Warehouses move palletised goods between storage, picking stations and docks with driven trucks. An automation firm that equips such sites with fleets, under its own control software, needs a low pallet-lifting mobile robot. It drives under a stand, lifts it, carries it and turns it. It must also be able to change direction on the spot while the pallet keeps its heading.

The stands exist. Each has four corner legs with 980 mm clear between them on every side, 300 mm of clear height, and two bars underneath, 640 mm apart, to lift by. They carry 1,200 x 1,000 mm pallets. Codes on the floor and under the middle of each stand mark positions. The charging docks exist too: 58 V, with the plug's centre 140 mm above the floor.

The robots work indoors among people, to ISO 3691-4, on dusty concrete. Spills from the load must stay off the electrics. A quarter of the shift is driven loaded and a quarter empty.

The maker has its own sheet metal, welding, machining and assembly shops. It buys in castings, forgings, plastics, rubber, heat treatment, coatings and electronics.

| Target | Limit |
|---|---|
| Yearly volume | 800 |
| Payload | 1,000 kg, centre up to 50 mm off axis and 1 m above the floor |
| Stand's feet off the floor | at least 30 mm |
| Turning circle | at most 1,200 mm |
| Ground clearance | at least 20 mm |
| Floor height differences between wheels | 5 mm, all wheels down |
| Speed, empty / loaded | at least 1.8 / 1.3 m/s |
| Braking distance, loaded | at most 1.6 m |
| Full lift | at most 5 s |
| Quarter turn of the load | at most 3 s |
| Battery | 51.2 V, 8 h |
| Mass | at most 230 kg |

The designer's answer:

**What the stand dictates**

The stand leaves 300 mm of height. I take 275, so the lift first closes a 25 mm gap. Feet 30 mm clear then need 55 mm of stroke, and I choose 60.

The lift carries 1,000 kg and about 50 kg of its own parts: 1,050 x 9.81 = 10.3 kN. With the robot at about 190 kg, 1,190 kg must brake. At 0.8 m/s² that takes 952 N, and from 1.5 m/s it takes 1.5² / (2 x 0.8) = 1.4 m.

**Choices at the brief's limits**

| Question | Option | Result |
|---|---|---|
| Plan | Box, 1,090 x 830 | Corners sweep 685 mm; the legs' inner corners are at 693. Too tight |
| | **Circle with two flat sides** | Sweeps 545 mm with its bumpers |
| Grip | Sprung drive wheels | Springs can't press harder than the empty robot weighs, 1.86 kN. Even then a loaded stop asks a friction of 952 / 1,864 = 0.51 |
| | **Drive wheels on rockers** | Grip grows with the payload |
| Lift | Scissor | At 10 degrees it needs 10.3 / tan 10° = 58 kN of push |
| | Four screws | They fit, but must be tied together, and a failed switch drives them into their ends |
| | **Crank and bell cranks** | One motor; the dead centres end the stroke |
| Turntable | Centre post and rollers | The post blocks the view of the stand's code |
| | **Slewing ring** | Open in the middle |

**Six wheels on an uneven floor**

Two 200 mm drive wheels stand on the turning axis, 710 mm apart. Each shares a rocker with a rear castor; both front castors share a beam. The chassis therefore rests on three pivots.

The rocker pins lie 145 mm behind the axle, the rear castors 358 mm behind it, and the beam 422 mm ahead. The drive wheels carry 422/567 x 213/358 = 44% of the weight. A loaded stop with the load 50 mm off centre asks a friction of about 0.22 and puts about 270 kg on a castor rated for 300. Both are estimates to be tested.

A 5 mm difference tilts the beam by 1.25 degrees over its 230 mm track, and the chassis by 0.45 the other way. The sum of 1.7 stays inside the 2 degrees at which rubber buffers touch.

**Driving**

Each wheel has a 750 W servo on a 15:1 right-angle gearbox. 3,000 / 15 = 200 rpm gives 2.1 m/s. After losses a wheel has 33 N m continuously and 95 at peak. Rolling at 2% of the weight takes 12 N m a wheel, and the loaded stop 48.

If power fails, the spring brakes stop the robot alone. Brakes of 5 N m could reach 2 x 5 x 15 / 0.1 = 1,500 N, or 1.26 m/s² with the full load, and rolling adds 0.2, which makes 1.46. By estimate, wheels start to lift at 1.3. A 250 kg load just as high stops harder; its common centre with the robot lies about 117 mm ahead of the rocker pins and 518 above them, so wheels lift at 9.81 x 117 / 518 = 2.2. The drive motors therefore have 2.4 N m brakes, whose 720 N gives 720 / 440 + 0.2 = 1.8 m/s² there and 720 / 1,190 + 0.2 = 0.8 with the full load. That stops it in about 1.4 m, but counts on the rolling drag, and the brakes hold less on a slope; to be tested under both loads.

**Lifting without an end to hit**

Two cross shafts carry four bell cranks with 60 mm arms, which swing 30 degrees either side of level: 2 x 60 x sin 30° = 60 mm. Tie rods join the shafts. A 30 mm crank rocks the front one.

The lift rises at most 30 mm per radian of crank, so 10.3 kN asks 309 N m. The motor gives 2.39 x 70 x 3 = 502 before losses, which I rate at 14 kN of lift. With the load off to the left, the front shaft passes about 215 N m through its 31.8 mm seats: 34 MPa.

At the front shaft the crank rod's pin sits in a fork, in double shear. At the crank it overhangs, and bends with 10,300 x 8 = 82 N m, or 105 MPa. The rod's push of about 10 kN goes through the crank housing into the bulkhead, and by a welded knee into the right rail. Four 25 mm posts guide the lift frame.

**Turning under a still load**

A 400 W servo with 25:1 and 160/20 teeth gives 220 N m after losses. The pallet's inertia is 1,000 x (1.2² + 1.0²) / 12 = 203 kg m². Speeding up for half the turn and slowing for the other half takes √(4 x 1.57 x 203 / 220) = 2.4 s. The upward camera stands still inside the ring, so no slip ring is needed.

The lift plate is 12 mm aluminium. It weighs 12 kg; the same plate in steel would weigh 36, and use up 24 of the 40 kg that the mass limit leaves.

**Seeing people, shedding water**

Two corner scanners look along a groove under the top cover, ahead and down the flanks. A third looks out of a slot at the rear. They, the bumpers and three stop buttons feed a separate safety controller.

The top cover has a gutter under the plate. Its two drains run through standpipes to below the floor plate, away from the electrics.

**Pieces and processes**

| Pieces | Material | Process and what it asks |
|---|---|---|
| Chassis plates, rockers, castor beam | S355 | Laser, weld; tenons locate, pivots are reamed after welding |
| Channels, stop brackets | S235 | Laser, brake; plain bends |
| Links, rods, lug bars | S355 | Laser, faced, reamed; flat bars |
| Drive crank | S355 | Flame cut, milled; fork in one piece |
| Pins, gears, crank axle | 16MnCr5 | Turned, hardened, ground; gears hobbed |
| Crank housing, guide sleeves, pinion cap | 6061 | Milled or turned; seats bored in one holding |
| Lift frame, lift plate | 6061 | Laser, milled; flat |
| Decks, computer shelf | 5052 | Laser, brake; also spread the drives' heat |
| Guards, switch panel | DC01 | Laser, brake or roll |
| Wheel hubs, tyres | Cast iron, TPU | Sand cast with draft, turned; overmoulded |
| Skirts, bands, panels, top cover | ABS | Vacuum formed, trimmed; draft, even walls |
| Stop cups, charge funnel | ABS | Injection moulded |
| Pads, battery mat | NBR | Die cut |

At 800 a year, covers this large suit forming tools better than injection moulds. Formed walls scatter, so skirts are bonded to bands over 2 mm of adhesive.

Gearmotors, castors, slewing ring, bearings, battery, drives, scanners and controller are bought.

**Energy and cables**

The battery holds 51.2 x 40 = 2,048 Wh, or 256 W over 8 h. I reckon on 100 W of electronics and 130 W of average driving. Cables run along the rails, with loops to both rockers and the lift frame.

**Assembly and service**

1. Weld the chassis, ream it and coat it.
2. Build the lift in a bench fixture and lower it in; push the shaft bearings through the rails.
3. Pin on the rockers and the beam.
4. Fit decks, harness and battery.
5. Fit lift frame, slewing ring, covers and plate.

A wheel comes off sideways behind its side panel. Castors unscrew from below.

**Check against the brief**

- Payload: met by calculation, 14 kN against 10.3. In a stop with the load off centre, the plate sees about 62 MPa on average at the ring's screws, and about 125 at its peak by estimate, where 6061-T6 yields at 240; load test to follow. Fatigue of the plate and of the lift shafts' welds, with the shafts' bending, is still to be worked out. The drive gearboxes' bearings carry up to 3.3 kN a wheel, 45 mm outside their mounting face; their supplier must still confirm that.
- Feet off the floor: met on a level floor, 35 mm less about 2 of plate bending. Missed on an uneven one: a lean of 0.45 degrees lowers a leg 490 mm out by 4 more, to 29. The lift's stroke must grow.
- Stand: met, 830 mm wide between legs 980 apart; the 788 mm plate reaches both bars.
- Dock: met, 58 V socket centred at 140 mm.
- Fleet software: interface to be agreed with the buyer.
- Turning circle: met, 1,090 mm.
- Ground clearance: met, 23.5 mm under the castors' forks.
- Uneven floor: met, 1.7 of 2 degrees.
- Speed: met, 2.1 m/s empty and 1.5 loaded.
- Braking distance: met at 1.4 m if the floor grips; to be tested on dust. If power fails, the spring brakes alone would need 1.5² / (2 x 720 / 1,190) = 1.9 m; they keep within 1.6 only if rolling takes at least 1% of the weight, which is to be tested too. Otherwise the loaded speed must drop to √(2 x 720 / 1,190 x 1.6) = 1.39 m/s, still above 1.3.
- Full lift: met, about 3 s: half a crank turn at 3,000 / 210 = 14.3 rpm takes 2.1, plus ramps.
- Quarter turn: met, 2.4 s.
- Battery: 51.2 V met; 8 h to be tested.
- Mass: met by estimate, 190 kg; to be weighed.
- Spills: led below the floor plate; to be tested.
- ISO 3691-4: missed as long as the lift can pinch, or the scanners overlook someone lying down or close before the lights, as told below; the rest to be assessed.

A blind spot that must be closed before release:

- The brow over the lights hides a wedge from the scanners, up to 170 mm before the bumper. A depth camera looks into it, and the robot starts slowly, but neither is a safety function: a safety-rated sensor must cover it.

Hazards I don't accept, and what must change before release (the model still lacks both changes):

- The gap between plate and cover closes from 64 to 4 mm as the plate comes down, so it can pinch. The safety controller must stop the lift while the scanners see anyone within arm's reach of the gap; their fields between the stand's legs have to be worked out, and lowering will at times wait for passers-by.
- The corner scanners look 225 mm above the floor, over the standard's 200 mm lying test body. They and their groove must come down below that.

design.py (build123d, millimetres) builds the pieces and their assembly, and ends with product, the parts list, where each made piece names the folder of its shop programs. Its other words: bodies: what moves as one, the first standing still; joins: how the copies of a body hold; joints: a tree, each at 0 in the pose drawn; stops: copies that meet at the end of a range; loops: pins that close a linkage; couples: gears, screws, belts and cables; rolls: how it runs on the floor; cables: drawn only; order: each copy with the way it comes from, and how far; show: about six seconds of the product at work; along: threaded on before the wire is fixed; carries: the load of its use; yearly: how many are made in a year; spec: the ratings, loads, sizes and flows of such a product; drives: what moves each axis; tools: tool points with their payload. Part 1 of 5:

FILE: design.py
import functools
import math

from build123d import *

# The origin is on the floor between the drive wheels; the front, with the charging socket, is at -y.

# ---- Body: a circle with two flat sides. Walls are given as (inset from this plan, height).
PLAN_R, HALF_W, CORNER_R, HEIGHT, CLEARANCE = 539, 415, 60, 275, 25
# Skirts and bands are bonded with 2 of polyurethane, which takes up the scatter of their formed walls.
WALL, TOP_WALL, BOND, SEAM_GAP, RUN_ON = 3, 2.8, 2, 1, 10
LIP = [(0, 32), (0, 50), (8, 59)]
WAIST, LEAN_Z, SHOULDER, SKIRT_TOP = 8, 110, 18, 194
BAND_BOTTOM, BAND_TOP, SIDE_BAND_BOTTOM = 60, 248, 174
BAND_INSET = WALL + BOND
BROW, BROW_X, LEDGE_Z, GROOVE, GROOVE_Z = 23, 201, 202, 29, 208
# A scanner stands in each front corner and looks along the groove, whose floor falls outward: its lip, slope and depth, and the hole round the scanner.
SCANNER_AT, GROOVE_LIP_Z, GROOVE_SLOPE, GROOVE_DEPTH, SCANNER_HOLE = (342, -311), 214, 4, 90, 76
FRONT_SEAM, REAR_SEAM = 331, 280
NOSE_LEAN, NOSE_SET_BACK, NOSE_TAPER = 22, 30, 2.5
SKIRT_EDGE_Z, SKIRT_EDGE_X, SKIRT_EDGE_R = 73, (298, 352), 28
TOP_RIM = [(16, 239), (19, 256), (30, 263)]
WELL_R, TOP_SCREW = 368, (214, 270)
WELL_HOLE_R, WELL_NOTCH, CROWN_Z, GUTTER_R = 216, (42, 264), 256, 326
# The gutter drains through the floor, between the wheels' tracks. Spout and standpipe: diameter, wall, and length or ends
DRAINS, SPOUT, SPOUT_PLAY, STANDPIPE, STANDPIPE_WAY = [(178, -279), (-216, 270)], (10, 1, 20), 0.1, (18, 2, 27, 242), 22
TOP_SCREWS = {(side, end): (side * TOP_SCREW[0], end * TOP_SCREW[1]) for side in (1, -1) for end in (1, -1)} | {(-1, 1): (-236, 252)}  # one makes way for a drain
BUMPER_R, BUMPER_Z, BUMPER_PROUD, BUMPER_WRAP = 7, 42, 6, 8
LEAD_HOLE, LEAD_X = 6, -354
LIGHT_X, LIGHT_Z, LIGHT_SLANT = (4, 165), (207, 226), 16
REAR_SLOT_X, REAR_SLOT_Z, REAR_MOUTH, PANEL_Z, REAR_SCREW_ANGLE = 245, (76, 91), (170, 68), 150, 30
MOUTH, MOUTH_Z, FUNNEL_FLOOR, FUNNEL_WALL = (102, 78), 140, (66, 60), 2.5
WINDOW_X, WINDOW_Z = (-172, -92), (116, 160)
STOP_ANGLE, STOP_Z, CUP_D, CUP_RIM, CUP_FLOOR, CUP_WALL, STOP_HOLE = 38, 125, 66, -14, -42, 2, 22.3
STOP_BRACKET, STOP_BRACKET_TOP = (60, 30, 3), 158
END_SCREW_ANGLE, END_SCREW_Z, SIDE_SCREW_Y, SIDE_SCREW_Z = 17, 79, 178, 73
BROW_SCREW_ANGLE, BROW_SCREW_Z, BROW_SCREW_GAP = 22, 197.5, 12

# ---- Lift plate and its pads
PLATE_R, PLATE_HOLE_R, PLATE_T, PLATE_RIM_R, PLATE_RELIEF, RIM_RELIEF, PAD_T = 394, 93, 12, 354, 5, 7, 3
PLATE_Z = HEIGHT - PAD_T - PLATE_T
PLATE_TURN = 30
INNER_PAD_R, OUTER_PAD_R, OUTER_PADS, PAD_GAP, PAD_HOLE = (96, 222), (278, 389), 12, 13, 21
PLATE_RECESS_R, PLATE_WINDOW_R, PLATE_WINDOW_T = 161, 108, 4

# ---- Welded chassis
BASE_Z, BASE_T, BASE_INSET, WEB_T, WEB_TOP, TAB_T = 30, 5, 11, 6, 180, 5
FLOOR = BASE_Z + BASE_T
RAIL_X, RAIL_TENONS, TENON = 190, (-320, 20, 300), (30, 4.5)
RAIL_WINDOWS = [(-438, -364, 72, 150), (-322, -140, 72, 146), (-16, 92, 66, 150), (282, 414, 66, 146)]
FRONT_PLATE_Y, BULKHEAD_Y, BAY_Y = -462, -348, (262, 434)
ARCH, FRONT_WINDOWS = (43, 122), [(-140, -20, 174, 202), (20, 140, 174, 202)]
# Both end walls and six posts reach up to the top cover, which lies on their rubber edge strips.
RIB_X, COVER_POST_W, COVER_POST_AT, STRIP_T = 160, 24, [(292, -311), (222, -388), (364, 277)], 1.5
RIB_TOP, WALL_STRIP_L = TOP_RIM[2][1] - TOP_WALL - STRIP_T, 2 * RIB_X - 10
KNEE_X, KNEE_Z, KNEE_W, WINDOW_R, FRONT_WINDOW_R = 28, 165, (36, 30), 14, 10
CHANNEL_T, CHANNEL_H, PIVOT_CHANNEL_Y, POST_CHANNEL_W = 5, 30, (100, 256), 60
PIVOT_CHANNEL_W, PIVOT_CHANNEL_AT = PIVOT_CHANNEL_Y[1] - PIVOT_CHANNEL_Y[0], sum(PIVOT_CHANNEL_Y) / 2
CHANNEL_TOP = FLOOR + CHANNEL_H
SILL_X, SILL_EAR = HALF_W - BASE_INSET - TAB_T, (11, 82)
WHEEL_OPENING, CASTOR_HOLE_R, CAMERA_HOLE_R = (327, 90), 72, 42

# ---- Running gear
WHEEL_R, WHEEL_W, WHEEL_X, TREAD = 100, 50, 330, 8
WHEEL_WEB, WHEEL_RIM, WHEEL_BOSS_R, WHEEL_PILOT, WHEEL_PCD = (13, 27), 7, 41, 40, 60
TYRE_KEY, TYRE_KEYS, TYRE_KEY_Z = (8, 2.5), 12, (9, 41)
ARM_X, ARM_T, GEARBOX_SIZE, GEARBOX_PILOT, GEARBOX_SCREW, DRIVE_RATIO = 310, 12, 100, 80, 40, 15
DRIVE_AXIS_X, DRIVE_MOTOR_Y = 264, -120
# The chassis stands on the rockers' pins and the beam's; the drive wheels get 45% of the weight. With 1000 kg, 50 off centre and 1 m up, a stop at 0.8 m/s2
# asks a friction of 0.22 of the tyres and 270 kg of a castor. All six wheels stay down to 1.3 m/s2, which is more than the spring brakes give.
PIVOT_Y, PIVOT_Z, BEAM_Z, SWING, HARD_SWING = 145, 106, 82, 2, 2.5
PIVOT_D, PIVOT_BORE, PIVOT_TUBE_D, PIVOT_SPAN, PIVOT_TUBE_L, PIN_HEAD, PIN_SCREW_R = 25, 28, 40, 108, 104, (50, 4), 18.5
SEAT_X, SEAT_T, SEAT_R = 234, 12, 26
BUFFER_D, BUFFER_H, BUFFER_THREAD, TAIL_BUFFER_Y, BEAM_BUFFER, STOP_BLOCK = 20, 20, 6, 290, 32, 20
NOSE_BUFFER_D, NOSE_BUFFER_AT = 25, (314, -78)
FRONT_CASTOR, REAR_CASTOR = (115, -422), (270, 358)
CASTOR_R, CASTOR_TRAIL, CASTOR_H, CASTOR_PLATE, CASTOR_SCREW, CASTOR_PAD = 37.5, 25, 104, (77, 67, 8), (30.75, 25.75), (80, 66, 10)

# ---- Lift: two shafts with bell cranks, tied by rods and rocked by a geared crank
STROKE, ARM, LINK, LINK_T, EYE_R, PLAY = 60, 60, 106, 15, 17, 0.5
ARM_SWING = math.degrees(math.asin(STROKE / 2 / ARM))
SHAFT_Y, SHAFT_Z, SHAFT_D, CRANK_BORE, JOURNAL_D, JOURNAL_X = (-67, 169), 115, 34, 32, 25, (166, 188)
# The shafts run in spherical plain bearings GE 25 (ISO 12240): outside, inner ring's width, outer ring's width, sphere
SPHERICAL, END_PLAY, CRADLE_X = (42, 20, 16, 35.5), 0.3, 156
FLANGE_D, FLANGE_T, FLANGE_PILOT, FLANGE_PCD = 76, 6, 50, 64
LUG_X, LUG_Y, LUG_SCREW_Y = 105, 118, (-152, -50, 50, 152)
LINK_X = LUG_X + LINK_T + PLAY
BELL_X = LINK_X + LINK_T + PLAY
ROD_X = BELL_X + LINK_T + PLAY
PIN_D, PIN_BORE, PIN_COUNTERSINK, TIE_D, TIE_BORE, TIE_T = 20, 23, 24.4, 16, 18, 10
# The crank rod works in a fork, with its pin in double shear: the outer cheek and its bore, the slot's depth from the pin and its corner, and the bridge.
CHEEK_T, CHEEK_BORE, FORK_DEPTH, FORK_R, BRIDGE = 6, 18, 23, 6, 17
FORK_T = 2 * (LINK_T + PLAY) + CHEEK_T
PIN_BOSS, TIE_ROD_X = (32, FORK_T - LINK_T), {1: BELL_X + FORK_T + PLAY, -1: ROD_X}
MODULE, CRANK_TEETH, LIFT_PINION_TEETH, LIFT_RATIO, CRANK_FACE, BACKLASH = 2.5, 54, 18, 70, 25, 0.2
# The crank's dead centres lie 0.3 under and 0.8 over the stroke. Collars and washers stand further off, so the crank turns right round and meets nothing.
CRANK_AT, LIFT_MOTOR_AT, CRANK, ROD, UNDER_RUN, OVER_RUN = (-220, 138), (-292, 84), 30, 156, 2, 3
AXLE_D, AXLE_SEAT, AXLE_BORE = 30, 28, 34
# The pinion's outer end runs in a ball bearing 6907 (bore, outside, width), in a cap: flange, body, lip, and screw circle
PINION_BEARING, CAP_FLANGE, CAP_D, CAP_LIP, CAP_SPIGOT, CAP_PCD = (35, 55, 10), (94, 10), 68, (48, 2), 4, 80
CRANK_X = BELL_X + LINK_T - CRANK_FACE
HOUSING_T, HOUSING_WALL, HOUSING_X = 62, 12, CRANK_X - 2.2
HOUSING_SCREW_X, HOUSING_SCREW_Y, HOUSING_SCREW_Z, LIFT_PILOT, LIFT_PCD = (76, 106), -216, 150, 60, 76
POST, POST_D, POST_RUN_D, POST_SPIGOT, POST_TOP, POST_WASHER = (70, 125), 25, 24.9, (16, 4.5), 212, (24, 8.4, 2)
SLEEVE_BOTTOM, SLEEVE_D, SLEEVE_FLANGE, SLEEVE_PCD = 92, 40, (66, 8), 54

# ---- Turntable
RING_TEETH, TURN_PINION_TEETH, TURN_RATIO, RING_T = 160, 20, 25, 25
TURN_Y = MODULE * (RING_TEETH + TURN_PINION_TEETH) / 2
RACE_R, INNER_RING_R, INNER_RING_H, RING_SCREW_R, INNER_SCREW_R, RING_SCREWS = 160, 129, 30, 184, 141, 8
RING_Z, FRAME_T, FRAME_TOP = PLATE_Z - RING_T, 15, 225
FRAME_Z = FRAME_TOP - FRAME_T
FRAME_R, FRAME_WINDOW_R, FRAME_BRIDGE, TURN_PILOT, TURN_PCD = 209, 108, 56, 50, 70
NOSE, PINION_GUARD_Y, PINION_GUARD_SCREW = (34, TURN_Y + 32), 207.5, 13
SHROUD_T, SHROUD_Z, SHROUD_ANGLE, SHROUD_SCREW_ANGLES, SHROUD_HOLE = 1.5, (197, 257), 340, range(-160, 161, 64), 5

# ---- Decks and what stands on them
DECK_Z, DECK_T, DECK_X, DECK_START, DECK_FLANGE, DECK_SCREW_Y, DECK_SCREW_Z = 175, 3, 382, 116, 23, (140, 250, 360), 163
DECK_TOP, DECK_CORNER, COVER_STANDOFF_L = DECK_Z + DECK_T, ((DECK_X, 335), (292, 412)), 70
TONGUE_X, TONGUE_END, TONGUE_SCREW_Y, TIE_SLOT, TIE_X, TIE_Y = 236, {1: -110, -1: -10}, 20, (4, 8), 212, range(98, -100, -46)
WELL_Z = DECK_TOP + COVER_STANDOFF_L + TOP_WALL
SHELF_Z, SHELF_SCREW_Z, SHELF_X, SHELF_DEPTH, SHELF_SCREW_X = 160, 147.5, (-186, 50), 122, (-132, -45, 36)
GUARD_X, GUARD_W, GUARD_TOP, GUARD_SCREW_Y, STRAP_Y, STRAP_SCREW_X = 353, 54, 210, 131, 360, 216
PANEL_SIZE, PANEL_SCREW = (190, 76, 42), (109, 28)
PANEL_BUTTONS, PANEL_KEY, PANEL_SOCKET, PANEL_STOP, PANEL_CAMERA = [(x, 18) for x in (-70, -42, -14)], (14, 18), (30, -20), (60, 0), (-28, -18)
BAR_PITCH, BAR_W, BAR_T = 30, 12, 3
DRIVE_X, DRIVE_Y, ANTENNA_AT, BATTERY, MAT_T, MAT_SQUEEZE = (238, 316), -202, (332, 323), (376, 164, 205), 2, 0.3
BOARD, BOARD_HOLES, LIGHT_BOARD, LIGHT_BOARD_HOLE, LIGHT_BOARD_X, BOARD_T, STANDOFF_H = (110, 110), (50, 50), (140, 24), 65, 85, 1.6, 10
DOWN_CAMERA_Z, CAMERA_EAR, DEPTH_EAR, SOCKET_SCREW_X, SOCKET_BODY = 102, 32, 42, 23, (36, 44)
RESISTOR, RESISTOR_AT, RESISTOR_EAR, SPEAKER_AT, SPEAKER_EAR = (165, 60, 30), (355, -212), 89, (240, -325), 40
# P-clips on the floor hold the four cables that loop up to the lift frame: cable's size, x, y, and the bearing of the screw.
CLIPS, CLIP_T = [(7, 20, 84, -90), (5, -92, -52, 180), (4, -45, -40, -90), (3, 10, -182.4, -90)], 1.2

# ---- Fasteners: clearance hole, tap drill and pitch
CLEAR = {3: 3.4, 4: 4.5, 5: 5.5, 6: 6.6, 8: 9}
TAP_DRILL = {3: 2.5, 4: 3.3, 5: 4.2, 6: 5, 8: 6.8}
PITCH = {3: 0.5, 4: 0.7, 5: 0.8, 6: 1, 8: 1.25}
RUN_FIT, PIN_PRESS, AXLE_PRESS, HOUSING_PRESS, JOURNAL_PRESS = 0.04, 0.03, 0.04, 0.03, 0.01
CLINCH_HOLE, CLINCH_BODY = {4: 5.4, 5: 6.4}, {4: 7.9, 5: 8.7}
CIRCLIPS = {20: (19, 1.2), 16: (15.2, 1)}  # DIN 471: the groove, and the ring's thickness


# ======================================================================== Helpers
UP, DOWN, RIGHT, LEFT, FRONT, REAR = (0, 0, 1), (0, 0, -1), (1, 0, 0), (-1, 0, 0), (0, -1, 0), (0, 1, 0)
STANDING, HANGING = (Align.CENTER, Align.CENTER, Align.MIN), (Align.CENTER, Align.CENTER, Align.MAX)
SIDES = (1, -1)


def sin(degrees):
    return math.sin(math.radians(degrees))


def cos(degrees):
    return math.cos(math.radians(degrees))


def bearing_of(a, b):
    return math.degrees(math.atan2(b[1] - a[1], b[0] - a[0]))


def polar(radius, count, start=0, at=(0, 0)):
    return [(at[0] + radius * cos(start + k * 360 / count), at[1] + radius * sin(start + k * 360 / count)) for k in range(count)]


def corners(x, y, at=(0, 0)):
    return [(at[0] + a, at[1] + b) for a, b in ((x, y), (-x, y), (-x, -y), (x, -y))]


def rounded(points, radius=0):
    """A polygon with round corners; a point's third number is its own radius."""
    with BuildSketch(mode=Mode.PRIVATE) as shape:
        with BuildLine():
            Polyline([p[:2] for p in points], close=True)
        make_face()
        for p in points:
            if r := p[2] if len(p) > 2 else radius:
                fillet(shape.vertices().sort_by_distance((*p[:2], 0))[0], r)
    return shape.sketch


def belted(circles):
    """The outline that a belt takes round circles of (x, y, radius), which are given anticlockwise."""
    runs = []
    for a, b in zip(circles, circles[1:] + circles[:1]):
        out = bearing_of(a, b) - 90 + math.degrees(math.asin((a[2] - b[2]) / math.dist(a[:2], b[:2])))
        runs.append([polar(c[2], 1, out, c)[0] for c in (a, b)])
    with BuildSketch(mode=Mode.PRIVATE) as shape:
        with BuildLine():
            for (start, end), (on, _) in zip(runs, runs[1:] + runs[:1]):
                Line(start, end)
                TangentArc(end, on, tangent=Vector(end) - Vector(start))
        make_face()
    return shape.sketch


def mirrored(half):
    return half + [(-p[0], *p[1:]) for p in half[::-1]]


def oblong(x0, x1, y0, y1, radius=0):
    return rounded([(x0, y0), (x1, y0), (x1, y1), (x0, y1)], radius)


def raise_up(sketch, height, z=0, mode=Mode.ADD):
    extrude(Pos(0, 0, z) * sketch, amount=height, dir=UP, mode=mode)


def turn(*profile):
    """Revolves a half section of (radius, z) about z."""
    revolve(Plane.XZ * rounded(profile), Axis.Z)


def tube(outer, inner, z0, z1, edge=0.5):
    """A ring with its four edges broken."""
    a, b = inner / 2, outer / 2
    turn((a, z0 + edge), (a + edge, z0), (b - edge, z0), (b, z0 + edge), (b, z1 - edge), (b - edge, z1), (a + edge, z1), (a, z1 - edge))


def rod(d, z0, z1, at=(0, 0), mode=Mode.ADD):
    with Locations((*at, z0)):
        Cylinder(d / 2, z1 - z0, align=STANDING, mode=mode)


def block(length, width, z0, z1, at=(0, 0), radius=0, mode=Mode.ADD):
    raise_up(oblong(at[0] - length / 2, at[0] + length / 2, at[1] - width / 2, at[1] + width / 2, radius), z1 - z0, z0, mode)


def holes(d, points):
    with Locations(*points):
        Hole(d / 2)


def blind(d, depth, places):
    with Locations(*places):
        Cylinder(d / 2, depth, align=HANGING, mode=Mode.SUBTRACT)


def tapped(size, depth, places):
    """Blind threads, drilled two pitches deeper."""
    blind(size, depth, places)
    blind(TAP_DRILL[size], depth + 2 * PITCH[size], places)


def facing(at, way, turned=0):
    """A place whose z axis points that way."""
    x_way = (0, 1, 0) if abs(way[0]) > 0.9 else (1, 0, 0)
    return Plane(at, x_way, way).location * Rot(0, 0, turned)


def at_height(points, z, way=UP):
    return [facing((*p, z), way) for p in points]


def across(x):
    """The place of a plate that is drawn in y and z, with its back at x."""
    return facing((x, 0, 0), RIGHT)


def athwart(y):
    """The place of a plate that is drawn in x and z, with its back at y and its face toward the front."""
    return facing((0, y, 0), FRONT)


def on_wall(angle, radius, z):
    """A place on the round wall, its z axis pointing out; the angle runs from the front toward +x."""
    return Rot(0, 0, angle) * facing((0, -radius, z), FRONT)


def gear_outline(teeth):
    """Involute teeth at 20 degrees, with one tooth on +x."""
    pitch, pressure = MODULE * teeth / 2, math.radians(20)
    base, root, tip = pitch * math.cos(pressure), pitch - 1.25 * MODULE, pitch + MODULE
    half = (math.pi * MODULE / 2 - BACKLASH) / 2 / pitch + math.tan(pressure) - pressure
    start = max(base, root)
    radii = [start + (tip - start) * share for share in (0, 0.12, 0.35, 0.65, 1)]
    flank = [(r, half - math.tan(math.acos(base / r)) + math.acos(base / r)) for r in radii]
    edges = []
    for k in range(teeth):
        def at(r, angle):
            return Vector(r * math.cos(angle + k * math.tau / teeth), r * math.sin(angle + k * math.tau / teeth))
        for way in SIDES:
            edges.append(Edge.make_spline([at(r, way * a) for r, a in flank]))
            if root < base:
                edges.append(Edge.make_line(at(root, way * half), at(base, way * half)))
        edges.append(Edge.make_three_point_arc(at(tip, -flank[-1][1]), at(tip, 0), at(tip, flank[-1][1])))
        edges.append(Edge.make_three_point_arc(at(root, flank[0][1]), at(root, math.pi / teeth), at(root, math.tau / teeth - flank[0][1])))
    return Face(Wire(edges))


def bent(line, thickness, width):
    """A strip bent to a line of (x, z) along its middle, with inside radii of one thickness; it is centred on y = 0."""
    def side(way):
        turns = [0, *((b[0] - a[0]) * (c[1] - b[1]) - (b[1] - a[1]) * (c[0] - b[0]) for a, b, c in zip(line, line[1:], line[2:])), 0]
        return [(*p, t and thickness * (2 if t * way > 0 else 1)) for p, t in zip(inside(line, way * thickness / 2), turns)]
    extrude(Plane.XZ * rounded(side(1) + side(-1)[::-1]), amount=width / 2, both=True)


def inside(points, depth):
    """The line that runs depth to the right of a line, with mitred corners."""
    normals = [Vector(b[1] - a[1], a[0] - b[0]).normalized() for a, b in zip(points, points[1:])]
    pairs = zip([normals[0], *normals], [*normals, normals[-1]])
    return [tuple(Vector(*p[:2]) + (m + n) * (depth / (1 + m.dot(n))))[:2] for p, (m, n) in zip(points, pairs)]


# ======================================================================== Covers, vacuum formed and trimmed
STOP_PLACES = [on_wall(way * STOP_ANGLE, PLAN_R - WAIST, STOP_Z) for way in SIDES]
BAND_R, BROW_R = PLAN_R - WAIST - BAND_INSET, PLAN_R - BROW
FRONT_SCREWS = [on_wall(way * END_SCREW_ANGLE, BAND_R, END_SCREW_Z) for way in SIDES]
REAR_SCREWS = [on_wall(180 + way * REAR_SCREW_ANGLE, BAND_R, END_SCREW_Z) for way in SIDES]
LEAD_Y = math.sqrt(PLAN_R**2 - LEAD_X**2)
LEAD_HOLES = {way: facing((LEAD_X, way * LEAD_Y, BUMPER_Z), (0, way, 0)) for way in SIDES}
BROW_SCREWS = [on_wall(way * BROW_SCREW_ANGLE, BROW_R, BROW_SCREW_Z) * Pos(side * BROW_SCREW_GAP / 2, 0, 0) for way in SIDES for side in SIDES]
SIDE_Y = (SEAM_GAP - FRONT_SEAM, REAR_SEAM - SEAM_GAP)
# The groove's walls run straight from each scanner's axis to the end of the brow and to the rear corner, so that it sees 217 degrees: ahead and down its whole flank.
SCANNERS = [(way * SCANNER_AT[0], SCANNER_AT[1]) for way in SIDES]
BROW_END, GROOVE_END = (BROW_X, -math.sqrt(BROW_R**2 - BROW_X**2)), (HALF_W - GROOVE, REAR_SEAM)
SCANNER_HOLES, SCANNER_HOLE_DEPTH = at_height(SCANNERS, BAND_TOP), BAND_TOP - GROOVE_LIP_Z + WALL + 0.5
SWEEP_DEPTH = CORNER_R - 5


def plan(inset, set_back=0, taper=0):
    """The plan, drawn in by inset; the rear may be set back, and its sides may close in by taper, for draft."""
    w, r = HALF_W - inset, PLAN_R - inset
    front, rear = -math.sqrt(r * r - w * w), math.sqrt(r * r - (w - taper) ** 2) - set_back
    with BuildSketch(mode=Mode.PRIVATE) as shape:
        with BuildLine():
            for way in SIDES:
                Polyline((way * w, front), *[(way * w, REAR_SEAM - RUN_ON)] * bool(taper), (way * (w - taper), rear))
            RadiusArc((w, front), (-w, front), r)
            RadiusArc((taper - w, rear), (w - taper, rear), r)
        make_face()
        fillet([v for v in shape.vertices() if abs(v.Y) > REAR_SEAM], CORNER_R - inset)
    return shape.sketch


def front_outline():
    """The plan's edge round the front, from the right side to the left."""
    cx = HALF_W - CORNER_R
    cy, out = math.sqrt((PLAN_R - CORNER_R) ** 2 - cx * cx), PLAN_R / (PLAN_R - CORNER_R)
    with BuildLine(mode=Mode.PRIVATE) as edge:
        Line((HALF_W, -REAR_SEAM), (HALF_W, -cy))
        RadiusArc((HALF_W, -cy), (cx * out, -cy * out), CORNER_R)
        RadiusArc((cx * out, -cy * out), (-cx * out, -cy * out), PLAN_R)
        RadiusArc((-cx * out, -cy * out), (-HALF_W, -cy), CORNER_R)
        Line((-HALF_W, -cy), (-HALF_W, -REAR_SEAM))
    return Wire(edge.edges())


def set_in(line, depth):
    return [(*p, q[2] and q[2] - depth) for p, q in zip(inside(line, depth), line)]


def wall_line(kind, depth):
    """A wall's line as (inset, height, corner radius; negative where hollow), depth inside its outer face. It runs on past its trimmed edges."""
    knee_z = (LEAN_Z + SKIRT_TOP) / 2
    slope = (SHOULDER - WAIST) / (SKIRT_TOP - knee_z)
    upper = [(WAIST, knee_z, 340), (SHOULDER + slope * RUN_ON, SKIRT_TOP + RUN_ON, 0)]
    if kind == "skirt":
        return set_in([(9, CLEARANCE - RUN_ON, 0), (*LIP[0], 10), (*LIP[1], 7), (*LIP[2], -7), *upper], depth)
    if kind == "top":
        return set_in([(TOP_RIM[0][0] - 1, TOP_RIM[0][1] - 6, 0), (*TOP_RIM[1], 7), (*TOP_RIM[2], 14), (50, TOP_RIM[2][1], 0)], depth)
    foot, knee, _ = set_in([(WAIST, BAND_BOTTOM - RUN_ON, 0), *upper], BAND_INSET)
    line = [foot, knee, (BROW, knee[1] + (BROW - knee[0]) / slope, -4)]
    if kind == "brow":
        return set_in(line + [(BROW, BAND_TOP + RUN_ON, 0)], depth)
    rise = (GROOVE_DEPTH - GROOVE) * sin(GROOVE_SLOPE) / cos(GROOVE_SLOPE)
    return set_in(line + [(BROW, LEDGE_Z, 4), (GROOVE, GROOVE_Z, -3), (GROOVE, GROOVE_LIP_Z, 5), (GROOVE_DEPTH, GROOVE_LIP_Z + rise, 0)], depth)


def wall_section(kind, depth=0, insets=(-RUN_ON, SWEEP_DEPTH)):
    """All that lies inside a wall's line, between two insets from the plan, drawn in x and z at the right side."""
    line = wall_line(kind, depth)
    whole = rounded([(HALF_W - d, z, abs(r)) for d, z, r in line + [(HALF_W, line[-1][1], 0), (HALF_W, line[0][1], 0)]])
    return whole & oblong(HALF_W - insets[1], HALF_W - insets[0], 0, HEIGHT)


@functools.cache
def front_hull(kind, depth=0):
    with BuildPart(mode=Mode.PRIVATE) as hull:
        sweep(Plane.XZ.offset(REAR_SEAM) * wall_section(kind, depth), path=front_outline())
    return hull.part


def groove_wall(start, end, depth):
    """The plan of a wall, depth behind its face and run on past both ends; the robot's middle lies to its right."""
    return inside([polar(7 * RUN_ON, 1, bearing_of(b, a), a)[0] for a, b in ((start, end), (end, start))], depth)


@functools.cache
def front_band_hull(depth=0):
    """The front band's body: the brow that holds the lights in the middle, and the scanners' grooves at the corners."""
    spread, core = math.degrees(math.asin((HALF_W - CORNER_R) / (PLAN_R - CORNER_R))), wall_section("groove", depth, (SWEEP_DEPTH, HALF_W))
    with BuildPart(mode=Mode.PRIVATE) as hull:
        add(front_hull("brow", depth))
        raise_up(plan(SWEEP_DEPTH - 3), BAND_TOP + RUN_ON)
        raise_up(rounded(mirrored(groove_wall(SCANNER_AT, BROW_END, depth))), 70, LEDGE_Z - 4, Mode.INTERSECT)
        add(front_hull("groove", depth))
        revolve(Rot(0, 0, -90 - spread) * Pos(PLAN_R - HALF_W, 0) * (Plane.XZ * core), Axis.Z, 2 * spread)
    return hull.part


@functools.cache
def rear_hull(kind, depth=0):
    # Lofted through plans: the rear's upper half leans further in than the front's
    shift, curve = depth + BAND_INSET * (kind == "band"), []
    for k in range(5):
        z = LEAN_Z + k * (LEDGE_Z - 0.6 * depth * (kind == "band") - LEAN_Z) / 4
        share = (z - LEAN_Z) / (SKIRT_TOP - LEAN_Z)
        side, end = (math.hypot(1, 2 * share * lean / (SKIRT_TOP - LEAN_Z)) for lean in (SHOULDER - WAIST, SHOULDER - WAIST + NOSE_LEAN))
        curve.append((WAIST + (SHOULDER - WAIST) * share**2 + shift * side, z, NOSE_LEAN * share**2 + shift * (end - side)))
    if kind == "skirt":
        lip = [e for e in wall_section(kind, depth).edges().sort_by(Axis.Y) if CLEARANCE - RUN_ON / 2 < e.center().Y < LIP[2][1] + WALL]
        runs = [sorted(((HALF_W - (e @ t).X, (e @ t).Y, 0) for t in ((0, 1) if e.geom_type == GeomType.LINE else (0, 0.3, 0.7, 1))), key=lambda row: row[1]) for e in lip]
        runs += [[runs[-1][-1], curve[0]], curve]
    else:
        top = [(GROOVE + depth, GROOVE_Z - 0.5 * depth, NOSE_SET_BACK), (GROOVE + depth, BAND_TOP + RUN_ON, NOSE_SET_BACK)]
        runs = [[(WAIST + shift, BAND_BOTTOM - RUN_ON, 0), curve[0]], curve, [curve[-1], top[0]], top]
    with BuildPart(mode=Mode.PRIVATE) as hull:
        for run in runs:
            loft([Pos(0, 0, z) * plan(inset, back, NOSE_TAPER) for inset, z, back in run])
    return hull.part


@functools.cache
def top_hull(depth=0):
    """Under the plate the well falls from the opening to a gutter, which has two drains."""
    line, top = wall_line("top", depth), TOP_RIM[2][1]
    well = inside([(0, CROWN_Z), (WELL_HOLE_R - RUN_ON, CROWN_Z), (GUTTER_R, WELL_Z), (WELL_R - 12, WELL_Z), (WELL_R + 36, 2 * top - WELL_Z)], depth)
    with BuildPart(mode=Mode.PRIVATE) as hull:
        sweep(Plane.XZ * wall_section("top", depth), path=plan(0, NOSE_SET_BACK).wire())
        raise_up(plan(52, NOSE_SET_BACK), line[-1][1] - line[0][1], line[0][1])
        revolve(Plane.XZ * rounded([*well[:3], (*well[3], 20 + depth), well[4], (0, well[4][1])]), Axis.Z, mode=Mode.SUBTRACT)
    return hull.part


def side_hull(kind, depth, y0, y1):
    with BuildPart(mode=Mode.PRIVATE) as hull:
        extrude(Plane.XZ.offset(-y0) * wall_section(kind, depth, (-RUN_ON, GROOVE_DEPTH + RUN_ON)), amount=y1 - y0, dir=REAR)
        if kind == "groove":
            wall = groove_wall(GROOVE_END, SCANNER_AT, depth)
            raise_up(rounded([*wall, *[(HALF_W - GROOVE_DEPTH - RUN_ON, y) for _, y in wall[::-1]]]), BAND_TOP + RUN_ON - LEDGE_Z, LEDGE_Z)
    return hull.part


def trim(y0, y1, z0, z1):
    raise_up(oblong(-PLAN_R, PLAN_R, y0, y1), z1 - z0, z0, Mode.INTERSECT)


def through_end(sketch, way):
    extrude(Plane.XZ * sketch, amount=PLAN_R + RUN_ON, dir=way, mode=Mode.SUBTRACT)


def through_wall(d, places):
    with Locations(*places):
        Cylinder(d / 2, 50, mode=Mode.SUBTRACT)


def skirt_opening():
    """Where the silver skirt falls away to show the black band."""
    top, out = SKIRT_TOP + 0.5, SKIRT_EDGE_X[1] + 35
    return rounded(mirrored([(SKIRT_EDGE_X[0], SKIRT_EDGE_Z, SKIRT_EDGE_R), (SKIRT_EDGE_X[1], top, SKIRT_EDGE_R), (out, top), (out, top + 20)]))


def band_openings(front):
    corner_r = 4
    if not front:  # for the switch panel and the rear scanner
        return {"mouth": oblong(-REAR_MOUTH[0] / 2, REAR_MOUTH[0] / 2, PANEL_Z - REAR_MOUTH[1] / 2, PANEL_Z + REAR_MOUTH[1] / 2, corner_r),
                "scanner slot": oblong(-REAR_SLOT_X, REAR_SLOT_X, *REAR_SLOT_Z, corner_r)}
    (x0, x1), (z0, z1) = LIGHT_X, LIGHT_Z
    eye = [(x0 - 1, z0, 2.2), (x1 - LIGHT_SLANT, z0, 12), (x1 + 2, z1, 2.2), (x0 + 9, z1, 12)]  # the tips are as round as the cutter
    return {"mouth": oblong(-MOUTH[0] / 2, MOUTH[0] / 2, MOUTH_Z - MOUTH[1] / 2, MOUTH_Z + MOUTH[1] / 2, corner_r),
            "camera window": oblong(*WINDOW_X, *WINDOW_Z, corner_r), "right light": rounded(eye), "left light": rounded(mirrored(eye)[len(eye):])}


def make_front_skirt():
    with BuildPart() as skirt:
        add(front_hull("skirt"))
        add(front_hull("skirt", WALL), mode=Mode.SUBTRACT)
        trim(-PLAN_R - RUN_ON, -FRONT_SEAM, CLEARANCE, SKIRT_TOP)
        through_end(skirt_opening(), FRONT)
        through_wall(CUP_D + 1, STOP_PLACES)
        through_wall(LEAD_HOLE, [LEAD_HOLES[-1]])
    return skirt.part


def make_rear_skirt():
    with BuildPart() as skirt:
        add(rear_hull("skirt"))
        add(rear_hull("skirt", WALL), mode=Mode.SUBTRACT)
        trim(REAR_SEAM, PLAN_R + RUN_ON, CLEARANCE, SKIRT_TOP)
        through_end(skirt_opening(), REAR)
        through_wall(LEAD_HOLE, [LEAD_HOLES[1]])
    return skirt.part


def make_front_band():
    with BuildPart() as band:
        add(front_band_hull())
        add(front_band_hull(WALL), mode=Mode.SUBTRACT)
        trim(-PLAN_R, -FRONT_SEAM, BAND_BOTTOM, BAND_TOP)
        for opening in band_openings(True).values():
            through_end(opening, FRONT)
        through_wall(CUP_D + 1, STOP_PLACES)
        through_wall(CLEAR[5], FRONT_SCREWS)
        through_wall(CLEAR[3], BROW_SCREWS)
        blind(SCANNER_HOLE, SCANNER_HOLE_DEPTH, SCANNER_HOLES)
    return band.part


def make_rear_band():
    with BuildPart() as band:
        add(rear_hull("band"))
        add(rear_hull("band", WALL), mode=Mode.SUBTRACT)
        trim(REAR_SEAM, PLAN_R, BAND_BOTTOM, BAND_TOP)
        for opening in band_openings(False).values():
            through_end(opening, REAR)
        through_wall(CLEAR[5], REAR_SCREWS)
    return band.part


def make_front_bond():
    """The adhesive between skirt and band, as it cures while a fixture holds them in place"""
    with BuildPart() as bond:
        add(front_hull("skirt", WALL))
        add(front_hull("brow"), mode=Mode.SUBTRACT)
        trim(-PLAN_R, -FRONT_SEAM, BAND_BOTTOM + BOND, SKIRT_TOP - BOND)
        through_end(skirt_opening(), FRONT)
        through_wall(CUP_D + 1, STOP_PLACES)
    return bond.part


def make_rear_bond():
    with BuildPart() as bond:
        add(rear_hull("skirt", WALL))
        add(rear_hull("band"), mode=Mode.SUBTRACT)
        trim(REAR_SEAM, PLAN_R, BAND_BOTTOM + BOND, SKIRT_TOP - BOND)
        through_end(skirt_opening(), REAR)
    return bond.part


def make_side_bond():
    half = (SIDE_Y[1] - SIDE_Y[0]) / 2
    with BuildPart() as bond:
        add(side_hull("skirt", WALL, -half, half))
        add(side_hull("brow", 0, -half, half), mode=Mode.SUBTRACT)
        trim(-half, half, SIDE_BAND_BOTTOM + BOND, SKIRT_TOP - BOND)
    return bond.part


def side_screws(way):
    return [facing((way * (HALF_W - WAIST), side * SIDE_SCREW_Y, SIDE_SCREW_Z), (way, 0, 0)) for side in SIDES]


def side_panel(way):
    with BuildPart() as panel:
        add(side_hull("skirt", 0, *SIDE_Y))
        add(side_hull("skirt", WALL, *SIDE_Y), mode=Mode.SUBTRACT)
        trim(*SIDE_Y, CLEARANCE, SKIRT_TOP)
        through_wall(CLEAR[5], side_screws(1))
        if way < 0:
            mirror(about=Plane.YZ, mode=Mode.REPLACE)
    return panel.part


def make_right_side_panel():
    return side_panel(1)


def make_left_side_panel():
    return side_panel(-1)


def side_band(way):
    """Carries the groove along a side; it deepens toward the scanner."""
    with BuildPart() as band:
        add(side_hull("groove", 0, *SIDE_Y))
        add(side_hull("groove", WALL, *SIDE_Y), mode=Mode.SUBTRACT)
        trim(*SIDE_Y, SIDE_BAND_BOTTOM, BAND_TOP)
        blind(SCANNER_HOLE, SCANNER_HOLE_DEPTH, SCANNER_HOLES[:1])
        if way < 0:
            mirror(about=Plane.YZ, mode=Mode.REPLACE)
    return band.part


def make_right_side_band():
    return side_band(1)


def make_left_side_band():
    return side_band(-1)


def well_opening():
    """Follows the lift frame's guards, with too small a gap for a finger."""
    with BuildSketch(mode=Mode.PRIVATE) as opening:
        Circle(WELL_HOLE_R)
        Rectangle(2 * WELL_NOTCH[0], WELL_NOTCH[1], align=(Align.CENTER, Align.MIN))
        fillet([v for v in opening.vertices() if v.Y > WELL_HOLE_R / 2], 6)
    return opening.sketch


def make_top_cover():
    with BuildPart() as cover:
        add(top_hull())
        add(top_hull(TOP_WALL), mode=Mode.SUBTRACT)
        trim(-PLAN_R, PLAN_R, TOP_RIM[0][1], HEIGHT)
        raise_up(well_opening(), HEIGHT, mode=Mode.SUBTRACT)
        with Locations((0, 0, WELL_Z)):
            holes(CLEAR[5], TOP_SCREWS.values())
            holes(SPOUT[0] + SPOUT_PLAY, DRAINS)
    return cover.part


def make_drain_spout():
    """Cemented into the gutter, flush with it. It hangs loose in its standpipe, so that the cover lifts off"""
    d, wall, length = SPOUT
    return washer(d, d - 2 * wall, length)


def bumper(taper):
    """A half-round switching edge on the skirt's lip; it lies at +y and wraps a little round each corner."""
    centre = BUMPER_R - BUMPER_PROUD
    edges = [e for e in plan(centre, 0, taper).edges().filter_by(GeomType.CIRCLE) if e.center().Y > 0]
    arc = max(edges, key=lambda e: e.radius)
    share = BUMPER_WRAP * math.pi / 180 * CORNER_R
    ends = [e.trim(0, share / e.length) if abs((e @ 0).X) < abs((e @ 1).X) else e.trim(1 - share / e.length, 1) for e in edges if e is not arc]
    path = Wire([arc, *ends]).moved(Pos(0, 0, BUMPER_Z))
    with BuildPart() as edge:
        with BuildSketch(Plane(path @ 0, z_dir=path % 0)):
            Circle(BUMPER_R)
        sweep(path=path)
        for t, way in ((0, -1), (1, 1)):
            loft([Plane(path @ t + (path % t) * way * out, x_dir=UP, z_dir=path % t) * Face(Wire.make_circle(r)) for out, r in ((0, BUMPER_R), (3, 6), (5.5, 3.5))])
        raise_up(plan(0, 0, taper), 4 * BUMPER_R, BUMPER_Z - 2 * BUMPER_R, Mode.SUBTRACT)
    return edge.part


def make_front_bumper():
    return bumper(0)


def make_rear_bumper():
    return bumper(NOSE_TAPER)


DIFFUSER = (BROW_R - WALL - 0.1, 39.4, LIGHT_Z[1] - LIGHT_Z[0] + 12)
PANE = (BAND_R - WALL - 2.3, 10.4, WINDOW_Z[1] - WINDOW_Z[0] + 10)


def curved_pane(radius, angle, height, thickness=WALL):
    """A strip that is bent to a radius; the middle of its outer face is at the origin."""
    with BuildPart() as pane:
        with BuildSketch(Plane((0, 0, -radius), (0, -1, 0), (cos(angle / 2), 0, sin(angle / 2)))):
            with Locations((0, -radius + thickness / 2)):
                Rectangle(height, thickness)
        revolve(axis=Axis((0, 0, -radius), (0, 1, 0)), revolution_arc=angle)
    return pane.part


def make_light_diffuser():
    return curved_pane(*DIFFUSER)


def make_camera_window():
    return curved_pane(*PANE)


def stop_cup_body():
    rim, back = CUP_D / 2, CUP_FLOOR - CUP_WALL
    with BuildPart(mode=Mode.PRIVATE) as cup:
        turn((0, back), (rim - 2, back, 4), (rim, CUP_RIM), (0, CUP_RIM))
    return cup.part


def make_stop_cup():
    """The recess round a stop button, which clamps it to its bracket. It stands clear behind the band's hole, so the cover takes no blow and comes off alone."""
    rim = CUP_D / 2 - CUP_WALL
    with BuildPart() as cup:
        add(stop_cup_body())
        revolve(Plane.XZ * rounded([(0, CUP_FLOOR), (rim - 2, CUP_FLOOR, 2), (rim, CUP_RIM), (0, CUP_RIM)]), Axis.Z, mode=Mode.SUBTRACT)
        holes(STOP_HOLE, [(0, 0)])
    return cup.part


FUNNEL_THROAT, FUNNEL_MOUTH = 50, Location((0, 0, 58), (-5, 0, 0))


def funnel_body(wall, floor):
    """Rows of the funnel: depth from its floor, width, height, corner radius."""
    rows = [(floor, *FUNNEL_FLOOR, 6), (FUNNEL_THROAT, MOUTH[0] - 2, MOUTH[1] - 2, 4.5), (FUNNEL_THROAT + 20, MOUTH[0] - 0.8, MOUTH[1] - 0.8, 4.5)]
    with BuildPart(mode=Mode.PRIVATE) as body:
        loft([Pos(0, 0, z) * oblong(wall - w / 2, w / 2 - wall, wall - h / 2, h / 2 - wall, r - wall) for z, w, h, r in rows], ruled=True)
    return body.part


def make_charge_funnel():
    """Leads the dock's plug onto the charging socket."""
    with BuildPart() as funnel:
        add(funnel_body(0, 0))
        add(funnel_body(FUNNEL_WALL, WALL), mode=Mode.SUBTRACT)
        split(bisect_by=Plane(FUNNEL_MOUTH), keep=Keep.BOTTOM)
        block(SOCKET_BODY[0] + 0.6, SOCKET_BODY[1] + 0.6, 0, WALL, radius=3, mode=Mode.SUBTRACT)
        blind(CLEAR[4], WALL, [(way * SOCKET_SCREW_X, 0, WALL) for way in SIDES])
    return funnel.part


# ======================================================================== Chassis
CASTORS = [(way * x, y) for x, y in (FRONT_CASTOR, REAR_CASTOR) for way in SIDES]
BUFFERS = [(way * (ARM_X + ARM_T / 2), TAIL_BUFFER_Y) for way in SIDES] + [(way * BEAM_BUFFER, FRONT_CASTOR[1]) for way in SIDES]
NOSE_BUFFERS = [(way * NOSE_BUFFER_AT[0], NOSE_BUFFER_AT[1]) for way in SIDES]
STOP_BLOCKS = [(way * (ARM_X + ARM_T / 2), y) for way in SIDES for y in (PIVOT_CHANNEL_Y[0] - STOP_BLOCK / 2, PIVOT_CHANNEL_Y[1] + STOP_BLOCK / 2)]
COVER_POSTS = [(way * x, y) for way in SIDES for x, y in COVER_POST_AT]
HOUSING_DOWEL = (sum(HOUSING_SCREW_X) / 2, HOUSING_SCREW_Y)
CAMERA_FEET = [(way * 62, 0) for way in SIDES]
BASE_UNIT_SCREWS = [(x, y + side * ear) for (x, y), ear in ((RESISTOR_AT, RESISTOR_EAR), (SPEAKER_AT, SPEAKER_EAR)) for side in SIDES]
CLIP_SCREWS = [polar(d / 2 + 8, 1, angle, (x, y))[0] for d, x, y, angle in CLIPS]
BASE_THREADS = {5: CAMERA_FEET, 4: BASE_UNIT_SCREWS + CLIP_SCREWS}
TIE_PINS = [(SHAFT_Y[0] + way * STROKE / 2, SHAFT_Z + ARM * cos(ARM_SWING)) for way in (-1, 1)]
DECK_SCREWS = [(side * y, DECK_SCREW_Z) for side in SIDES for y in DECK_SCREW_Y] + [(TONGUE_SCREW_Y, DECK_SCREW_Z)]
# The flanges are turned so that the driver reaches one rear screw through the rocker pin's hole, and one through a hole of its own in the pivot seats.
FLANGE_TURN = bearing_of((SHAFT_Y[1], SHAFT_Z), (PIVOT_Y, PIVOT_Z))
FLANGE_SCREWS = [p for y in SHAFT_Y for p in polar(FLANGE_PCD / 2, 4, FLANGE_TURN, (y, SHAFT_Z))]
RAIL_THREADS = {6: FLANGE_SCREWS, 5: DECK_SCREWS}
LIGHT_SCREWS = [(way * LIGHT_BOARD_X + side * LIGHT_BOARD_HOLE, sum(LIGHT_Z) / 2) for way in SIDES for side in SIDES]
DOCK_CAMERA = (sum(WINDOW_X) / 2, sum(WINDOW_Z) / 2)
FRONT_PLATE_THREADS = {6: [(0, BEAM_Z - PIN_SCREW_R)],
                       4: [(way * SOCKET_SCREW_X, MOUTH_Z) for way in SIDES] + [(DOCK_CAMERA[0] + way * DEPTH_EAR, DOCK_CAMERA[1]) for way in SIDES]}
SHELF_SCREWS = [(x, SHELF_SCREW_Z) for x in SHELF_SCREW_X]
REAR_WALL_THREADS = {5: corners(*PANEL_SCREW, (0, PANEL_Z))}
SILL_THREADS = {5: [(SIDE_SCREW_Y, SIDE_SCREW_Z)]}
COVER_TAB_THREADS, BROW_TAB_THREADS = {5: [(0, END_SCREW_Z)]}, {3: [(way * BROW_SCREW_GAP / 2, BROW_SCREW_Z) for way in SIDES]}

TAB_BEHIND = WALL + TAB_T + 0.2
RAIL_NOSE = round(((RAIL_X + WEB_T) * sin(BROW_SCREW_ANGLE) - BROW_R + TAB_BEHIND) / cos(BROW_SCREW_ANGLE), 1)


def threads(table):
    for size, points in table.items():
        holes(size, points)


def windows(rows, radius=WINDOW_R):
    for row in rows:
        raise_up(oblong(*row, radius), 50, -10, Mode.SUBTRACT)


def make_base_plate():
    """The wheels' openings run out to the edge, so that a wheel comes off sideways behind its side panel."""
    x, half = WHEEL_OPENING
    with BuildPart() as plate:
        raise_up(plan(BASE_INSET, 0, NOSE_TAPER), BASE_T)
        windows([(x, PLAN_R, -half, half), (-PLAN_R, -x, -half, half)], 10)
        holes(2 * CASTOR_HOLE_R, CASTORS)
        holes(2 * CAMERA_HOLE_R, [(0, 0)])
        with Locations(*[(way * (RAIL_X + WEB_T / 2), y) for way in SIDES for y in RAIL_TENONS]):
            Box(WEB_T + 0.2, TENON[0] + 0.2, 3 * BASE_T, mode=Mode.SUBTRACT)
        holes(POST_SPIGOT[0], corners(*POST))
        holes(CLEAR[8], [(x, HOUSING_SCREW_Y) for x in HOUSING_SCREW_X])
        with BuildSketch(), Locations(HOUSING_DOWEL):
            SlotOverall(DOWEL_D + 3, DOWEL_D + 0.2, 90)
        extrude(amount=BASE_T, mode=Mode.SUBTRACT)
        holes(CLEAR[6], BUFFERS + NOSE_BUFFERS)
        holes(7, [SPEAKER_AT, *polar(14, 6, 0, SPEAKER_AT)])
        holes(STANDPIPE[0] + 0.3, DRAINS)
        holes(CLEAR[4], unit_screws(FLOOR_UNITS))
        threads(BASE_THREADS)
    return plate.part


def make_rail():
    """Carries the lift shafts' bearings; it stands in the base plate by three tenons, bridges the pivot channel, and backs a brow tab."""
    rear, y0, y1 = BAY_Y[1] + WEB_T, PIVOT_CHANNEL_Y[0] - 0.2, PIVOT_CHANNEL_Y[1] + 0.2
    with BuildPart() as rail:
        raise_up(rounded([(RAIL_NOSE, FLOOR), (y0, FLOOR), (y0, CHANNEL_TOP, 8), (y1, CHANNEL_TOP, 8),
                          (y1, FLOOR), (rear, FLOOR), (rear, WEB_TOP, 3), (RAIL_NOSE, WEB_TOP, 3)]), WEB_T)
        for y in RAIL_TENONS:
            block(TENON[0], 2 * TENON[1], 0, WEB_T, (y, FLOOR))
        windows(RAIL_WINDOWS)
        holes(FLANGE_PILOT, [(y, SHAFT_Z) for y in SHAFT_Y])
        holes(12, TIE_PINS)
        threads(RAIL_THREADS)
    return rail.part


def make_front_plate():
    """Arches over the front castors; holds the beam's pin, the charging socket and the lights."""
    with BuildPart() as plate:
        raise_up(rounded(mirrored([(ARCH[0], FLOOR), (*ARCH, 12), (RAIL_X, ARCH[1]), (RAIL_X, WEB_TOP), (RIB_X, WEB_TOP, 6), (RIB_X, RIB_TOP, 3)])), WEB_T)
        block(SOCKET_BODY[0] + 1, SOCKET_BODY[1] + 1, 0, WEB_T, (0, MOUTH_Z), 3, Mode.SUBTRACT)
        windows(FRONT_WINDOWS, FRONT_WINDOW_R)
        holes(PIVOT_D, [(0, BEAM_Z)])
        holes(16, [(x, HOUSING_SCREW_Z) for x in HOUSING_SCREW_X] + SHELF_SCREWS)  # for the driver, and the camera's plug
        holes(CLEAR[3], LIGHT_SCREWS)
        threads(FRONT_PLATE_THREADS)
    return plate.part

def make_bulkhead():
    with BuildPart() as plate:
        raise_up(oblong(-RAIL_X, RAIL_X, FLOOR, WEB_TOP), WEB_T)
        windows([(-165, -50, 60, 126), (136, 172, 60, 150)])
        holes(PIVOT_D, [(0, BEAM_Z)])
        holes(CLEAR[8], [(x, HOUSING_SCREW_Z) for x in HOUSING_SCREW_X])
        holes(CLEAR[5], SHELF_SCREWS)
    return plate.part


def make_knee():
    """Takes the crank housing's push from the bulkhead into the right rail; it leaves the castor beam its way in from above."""
    front, side, inner = FRONT_PLATE_Y + WEB_T, RAIL_X - KNEE_W[1], BULKHEAD_Y - KNEE_W[0]
    with BuildPart() as knee:
        raise_up(rounded([(KNEE_X, BULKHEAD_Y), (RAIL_X, BULKHEAD_Y, 10), (RAIL_X, front, 10), (side, front), (side, inner, 8),
                          (KNEE_X + 32, inner, 20), (KNEE_X, BULKHEAD_Y - 18, 6)]), WEB_T)
    return knee.part


def make_bay_wall():
    """Stands before the battery; like the rear wall, it is welded on the side away from it."""
    with BuildPart() as plate:
        raise_up(oblong(-RAIL_X, RAIL_X, FLOOR, WEB_TOP), WEB_T)
        windows([(-170, -96, 60, 158), (-76, 76, 60, 158), (96, 170, 60, 158)])
    return plate.part


def make_rear_wall():
    """Stands behind the battery, and holds the switch panel."""
    with BuildPart() as plate:
        raise_up(rounded(mirrored([(RAIL_X, FLOOR), (RAIL_X, WEB_TOP), (RIB_X, WEB_TOP, 6), (RIB_X, RIB_TOP, 3)])), WEB_T)
        windows([(-170, 170, 55, 100), (-86, 86, 116, 186), (-140, 140, 202, 240), (-172, -128, 116, 164), (128, 172, 116, 164)])
        threads(REAR_WALL_THREADS)
    return plate.part


def channel(width, length):
    side, top = (width - CHANNEL_T) / 2, CHANNEL_H - CHANNEL_T / 2
    bent([(-side, 0), (-side, top), (side, top), (side, 0)], CHANNEL_T, length)


PIVOT_CHANNEL_POSTS = [(PIVOT_CHANNEL_AT - POST[1], way * POST[0]) for way in SIDES]
POST_CHANNEL_POSTS = [(0, way * POST[0]) for way in SIDES]


def make_pivot_channel():
    """Runs from sill to sill, and carries the rockers' seats and the rear guide posts. Both legs are welded full length, so that it makes a box with the base."""
    with BuildPart() as beam:
        channel(PIVOT_CHANNEL_W, 2 * SILL_X)
        holes(POST_D, PIVOT_CHANNEL_POSTS)
    return beam.part


SEAT_THREADS = {6: [(PIVOT_Y, PIVOT_Z - PIN_SCREW_R)]}


def make_pivot_seat():
    """Spans the pivot channel from leg to leg. Each pair is welded on, and then reamed in line from the guide posts' holes."""
    y0, y1 = PIVOT_CHANNEL_Y[0] + 2 * CHANNEL_T, PIVOT_CHANNEL_Y[1] - 2 * CHANNEL_T
    with BuildPart() as seat:
        raise_up(rounded([(y0, CHANNEL_TOP), (y1, CHANNEL_TOP), (y1, CHANNEL_TOP + 8, 3), (PIVOT_Y + SEAT_R - 4, PIVOT_Z + SEAT_R, 20),
                          (PIVOT_Y - SEAT_R + 4, PIVOT_Z + SEAT_R, 20), (y0, CHANNEL_TOP + 8, 3)]), SEAT_T)
        holes(PIVOT_D, [(PIVOT_Y, PIVOT_Z)])
        holes(14, FLANGE_SCREWS[-3:-2])
        threads(SEAT_THREADS)
    return seat.part


def make_rocker_stop():
    """Welded against each leg of the pivot channel; the rocker arm lands on it within half a degree of meeting the rubber."""
    with BuildPart() as stop:
        block(STOP_BLOCK, STOP_BLOCK, 0, BUFFER_H)
    return stop.part


def cradle(foot):
    """A lift shaft lies in two of these until its bearings are pushed in, which lift it 1 clear. It is drawn about the shaft."""
    with BuildPart() as plate:
        raise_up(oblong(-24, 24, foot - SHAFT_Z, -7), TAB_T)
        holes(CRANK_BORE + 2, [(0, 0)])
    return plate.part


def make_front_cradle():
    return cradle(FLOOR)


def make_rear_cradle():
    return cradle(CHANNEL_TOP)


def footed(width, foot, top, radius=0):
    """An upright strip whose foot is widened for its weld."""
    return rounded(mirrored([(foot / 2, FLOOR), (foot / 2, FLOOR + 10, 5), (width / 2, FLOOR + 40, 10), (width / 2, top, radius)]))


def make_cover_post():
    with BuildPart() as post:
        raise_up(footed(COVER_POST_W, 36, RIB_TOP), WEB_T)
    return post.part


def make_post_channel():
    with BuildPart() as beam:
        channel(POST_CHANNEL_W, 2 * RAIL_X)
        holes(POST_D, POST_CHANNEL_POSTS)
    return beam.part


def make_sill():
    """One before and one behind each wheel; its ear takes a screw of the side panel."""
    (y0, y1), (half, top) = PIVOT_CHANNEL_Y, SILL_EAR
    with BuildPart() as sill:
        raise_up(rounded([(y0, FLOOR), (y1, FLOOR), (y1, CHANNEL_TOP, 5), (SIDE_SCREW_Y + half, CHANNEL_TOP, 5), (SIDE_SCREW_Y + half, top, 8),
                          (SIDE_SCREW_Y - half, top, 8), (SIDE_SCREW_Y - half, CHANNEL_TOP, 5), (y0, CHANNEL_TOP, 5)]), TAB_T)
        threads(SILL_THREADS)
    return sill.part


def make_cover_tab():
    with BuildPart() as tab:
        raise_up(rounded(mirrored([(15, FLOOR), (15, END_SCREW_Z + 12, 5)])), TAB_T)
        threads(COVER_TAB_THREADS)
    return tab.part


STOP_BRACKET_L = STOP_BRACKET_TOP - FLOOR
STOP_BRACKET_HOLE = (0, STOP_Z - FLOOR - STOP_BRACKET_L / 2)


def make_stop_bracket():
    """A channel that stands on the base plate, and takes a kick at a front stop button."""
    width, depth, thickness = STOP_BRACKET
    with BuildPart() as bracket:
        bent(mirrored([((width - thickness) / 2, 0), ((width - thickness) / 2, depth - thickness / 2)]), thickness, STOP_BRACKET_L)
        holes(STOP_HOLE, [STOP_BRACKET_HOLE])
    return bracket.part


def make_standpipe():
    """Takes a drain's water down through the base plate, and ends in a drip edge below it."""
    d, wall, foot, top = STANDPIPE
    return washer(d, d - 2 * wall, top - foot)


def make_brow_tab():
    with BuildPart() as tab:
        raise_up(footed(24, 44, LEDGE_Z - 1.6, 5), TAB_T)
        threads(BROW_TAB_THREADS)
    return tab.part


def stop_face(lever, swing=SWING):
    """The height of a face that meets the far edge of a buffer or stop after so many degrees."""
    return round(FLOOR + BUFFER_H + lever * sin(swing), 1)


ROCKER_BELLY, ROCKER_END = CHANNEL_TOP + 7, REAR_CASTOR[1] + CASTOR_PAD[1] / 2


def make_rocker_arm():
    """Holds the drive at one end and a rear castor at the other. From the front, its underside meets a buffer, two steel stops and a buffer."""
    (y0, y1), nose_y, tail_y = PIVOT_CHANNEL_Y, NOSE_BUFFER_AT[1] - NOSE_BUFFER_D / 2, TAIL_BUFFER_Y + BUFFER_D / 2
    nose, heel, tail = stop_face(PIVOT_Y - nose_y), stop_face(PIVOT_Y - y0 + STOP_BLOCK, HARD_SWING), stop_face(tail_y - PIVOT_Y)
    low, high, back, end = WHEEL_R - GEARBOX_SIZE / 2, WHEEL_R + GEARBOX_SIZE / 2, GEARBOX_SIZE / 2 + 2, ROCKER_END + 3
    with BuildPart() as arm:
        raise_up(rounded([(nose_y - 4, nose, 3), (-back - 6, nose, 4), (-back, low), (back, low), (back + 16, heel), (y0 - 5, heel, 3), (y0 - 1, ROCKER_BELLY),
                          (y1 + 1, ROCKER_BELLY), (y1 + 5, tail, 3), (tail_y + 3, tail, 3), (tail_y + 22, CASTOR_H - 6), (end, CASTOR_H - 6), (end, CASTOR_H + 20),
                          (PIVOT_Y + 20, high - 4, 100), (back, high, 100), (-back, high, 12), (nose_y - 4, nose + 24)], 6), ARM_T)
        holes(GEARBOX_PILOT, [(0, WHEEL_R)])
        holes(CLEAR[8], corners(GEARBOX_SCREW, GEARBOX_SCREW, (0, WHEEL_R)))
        holes(PIVOT_TUBE_D + 0.3, [(PIVOT_Y, PIVOT_Z)])
    return arm.part
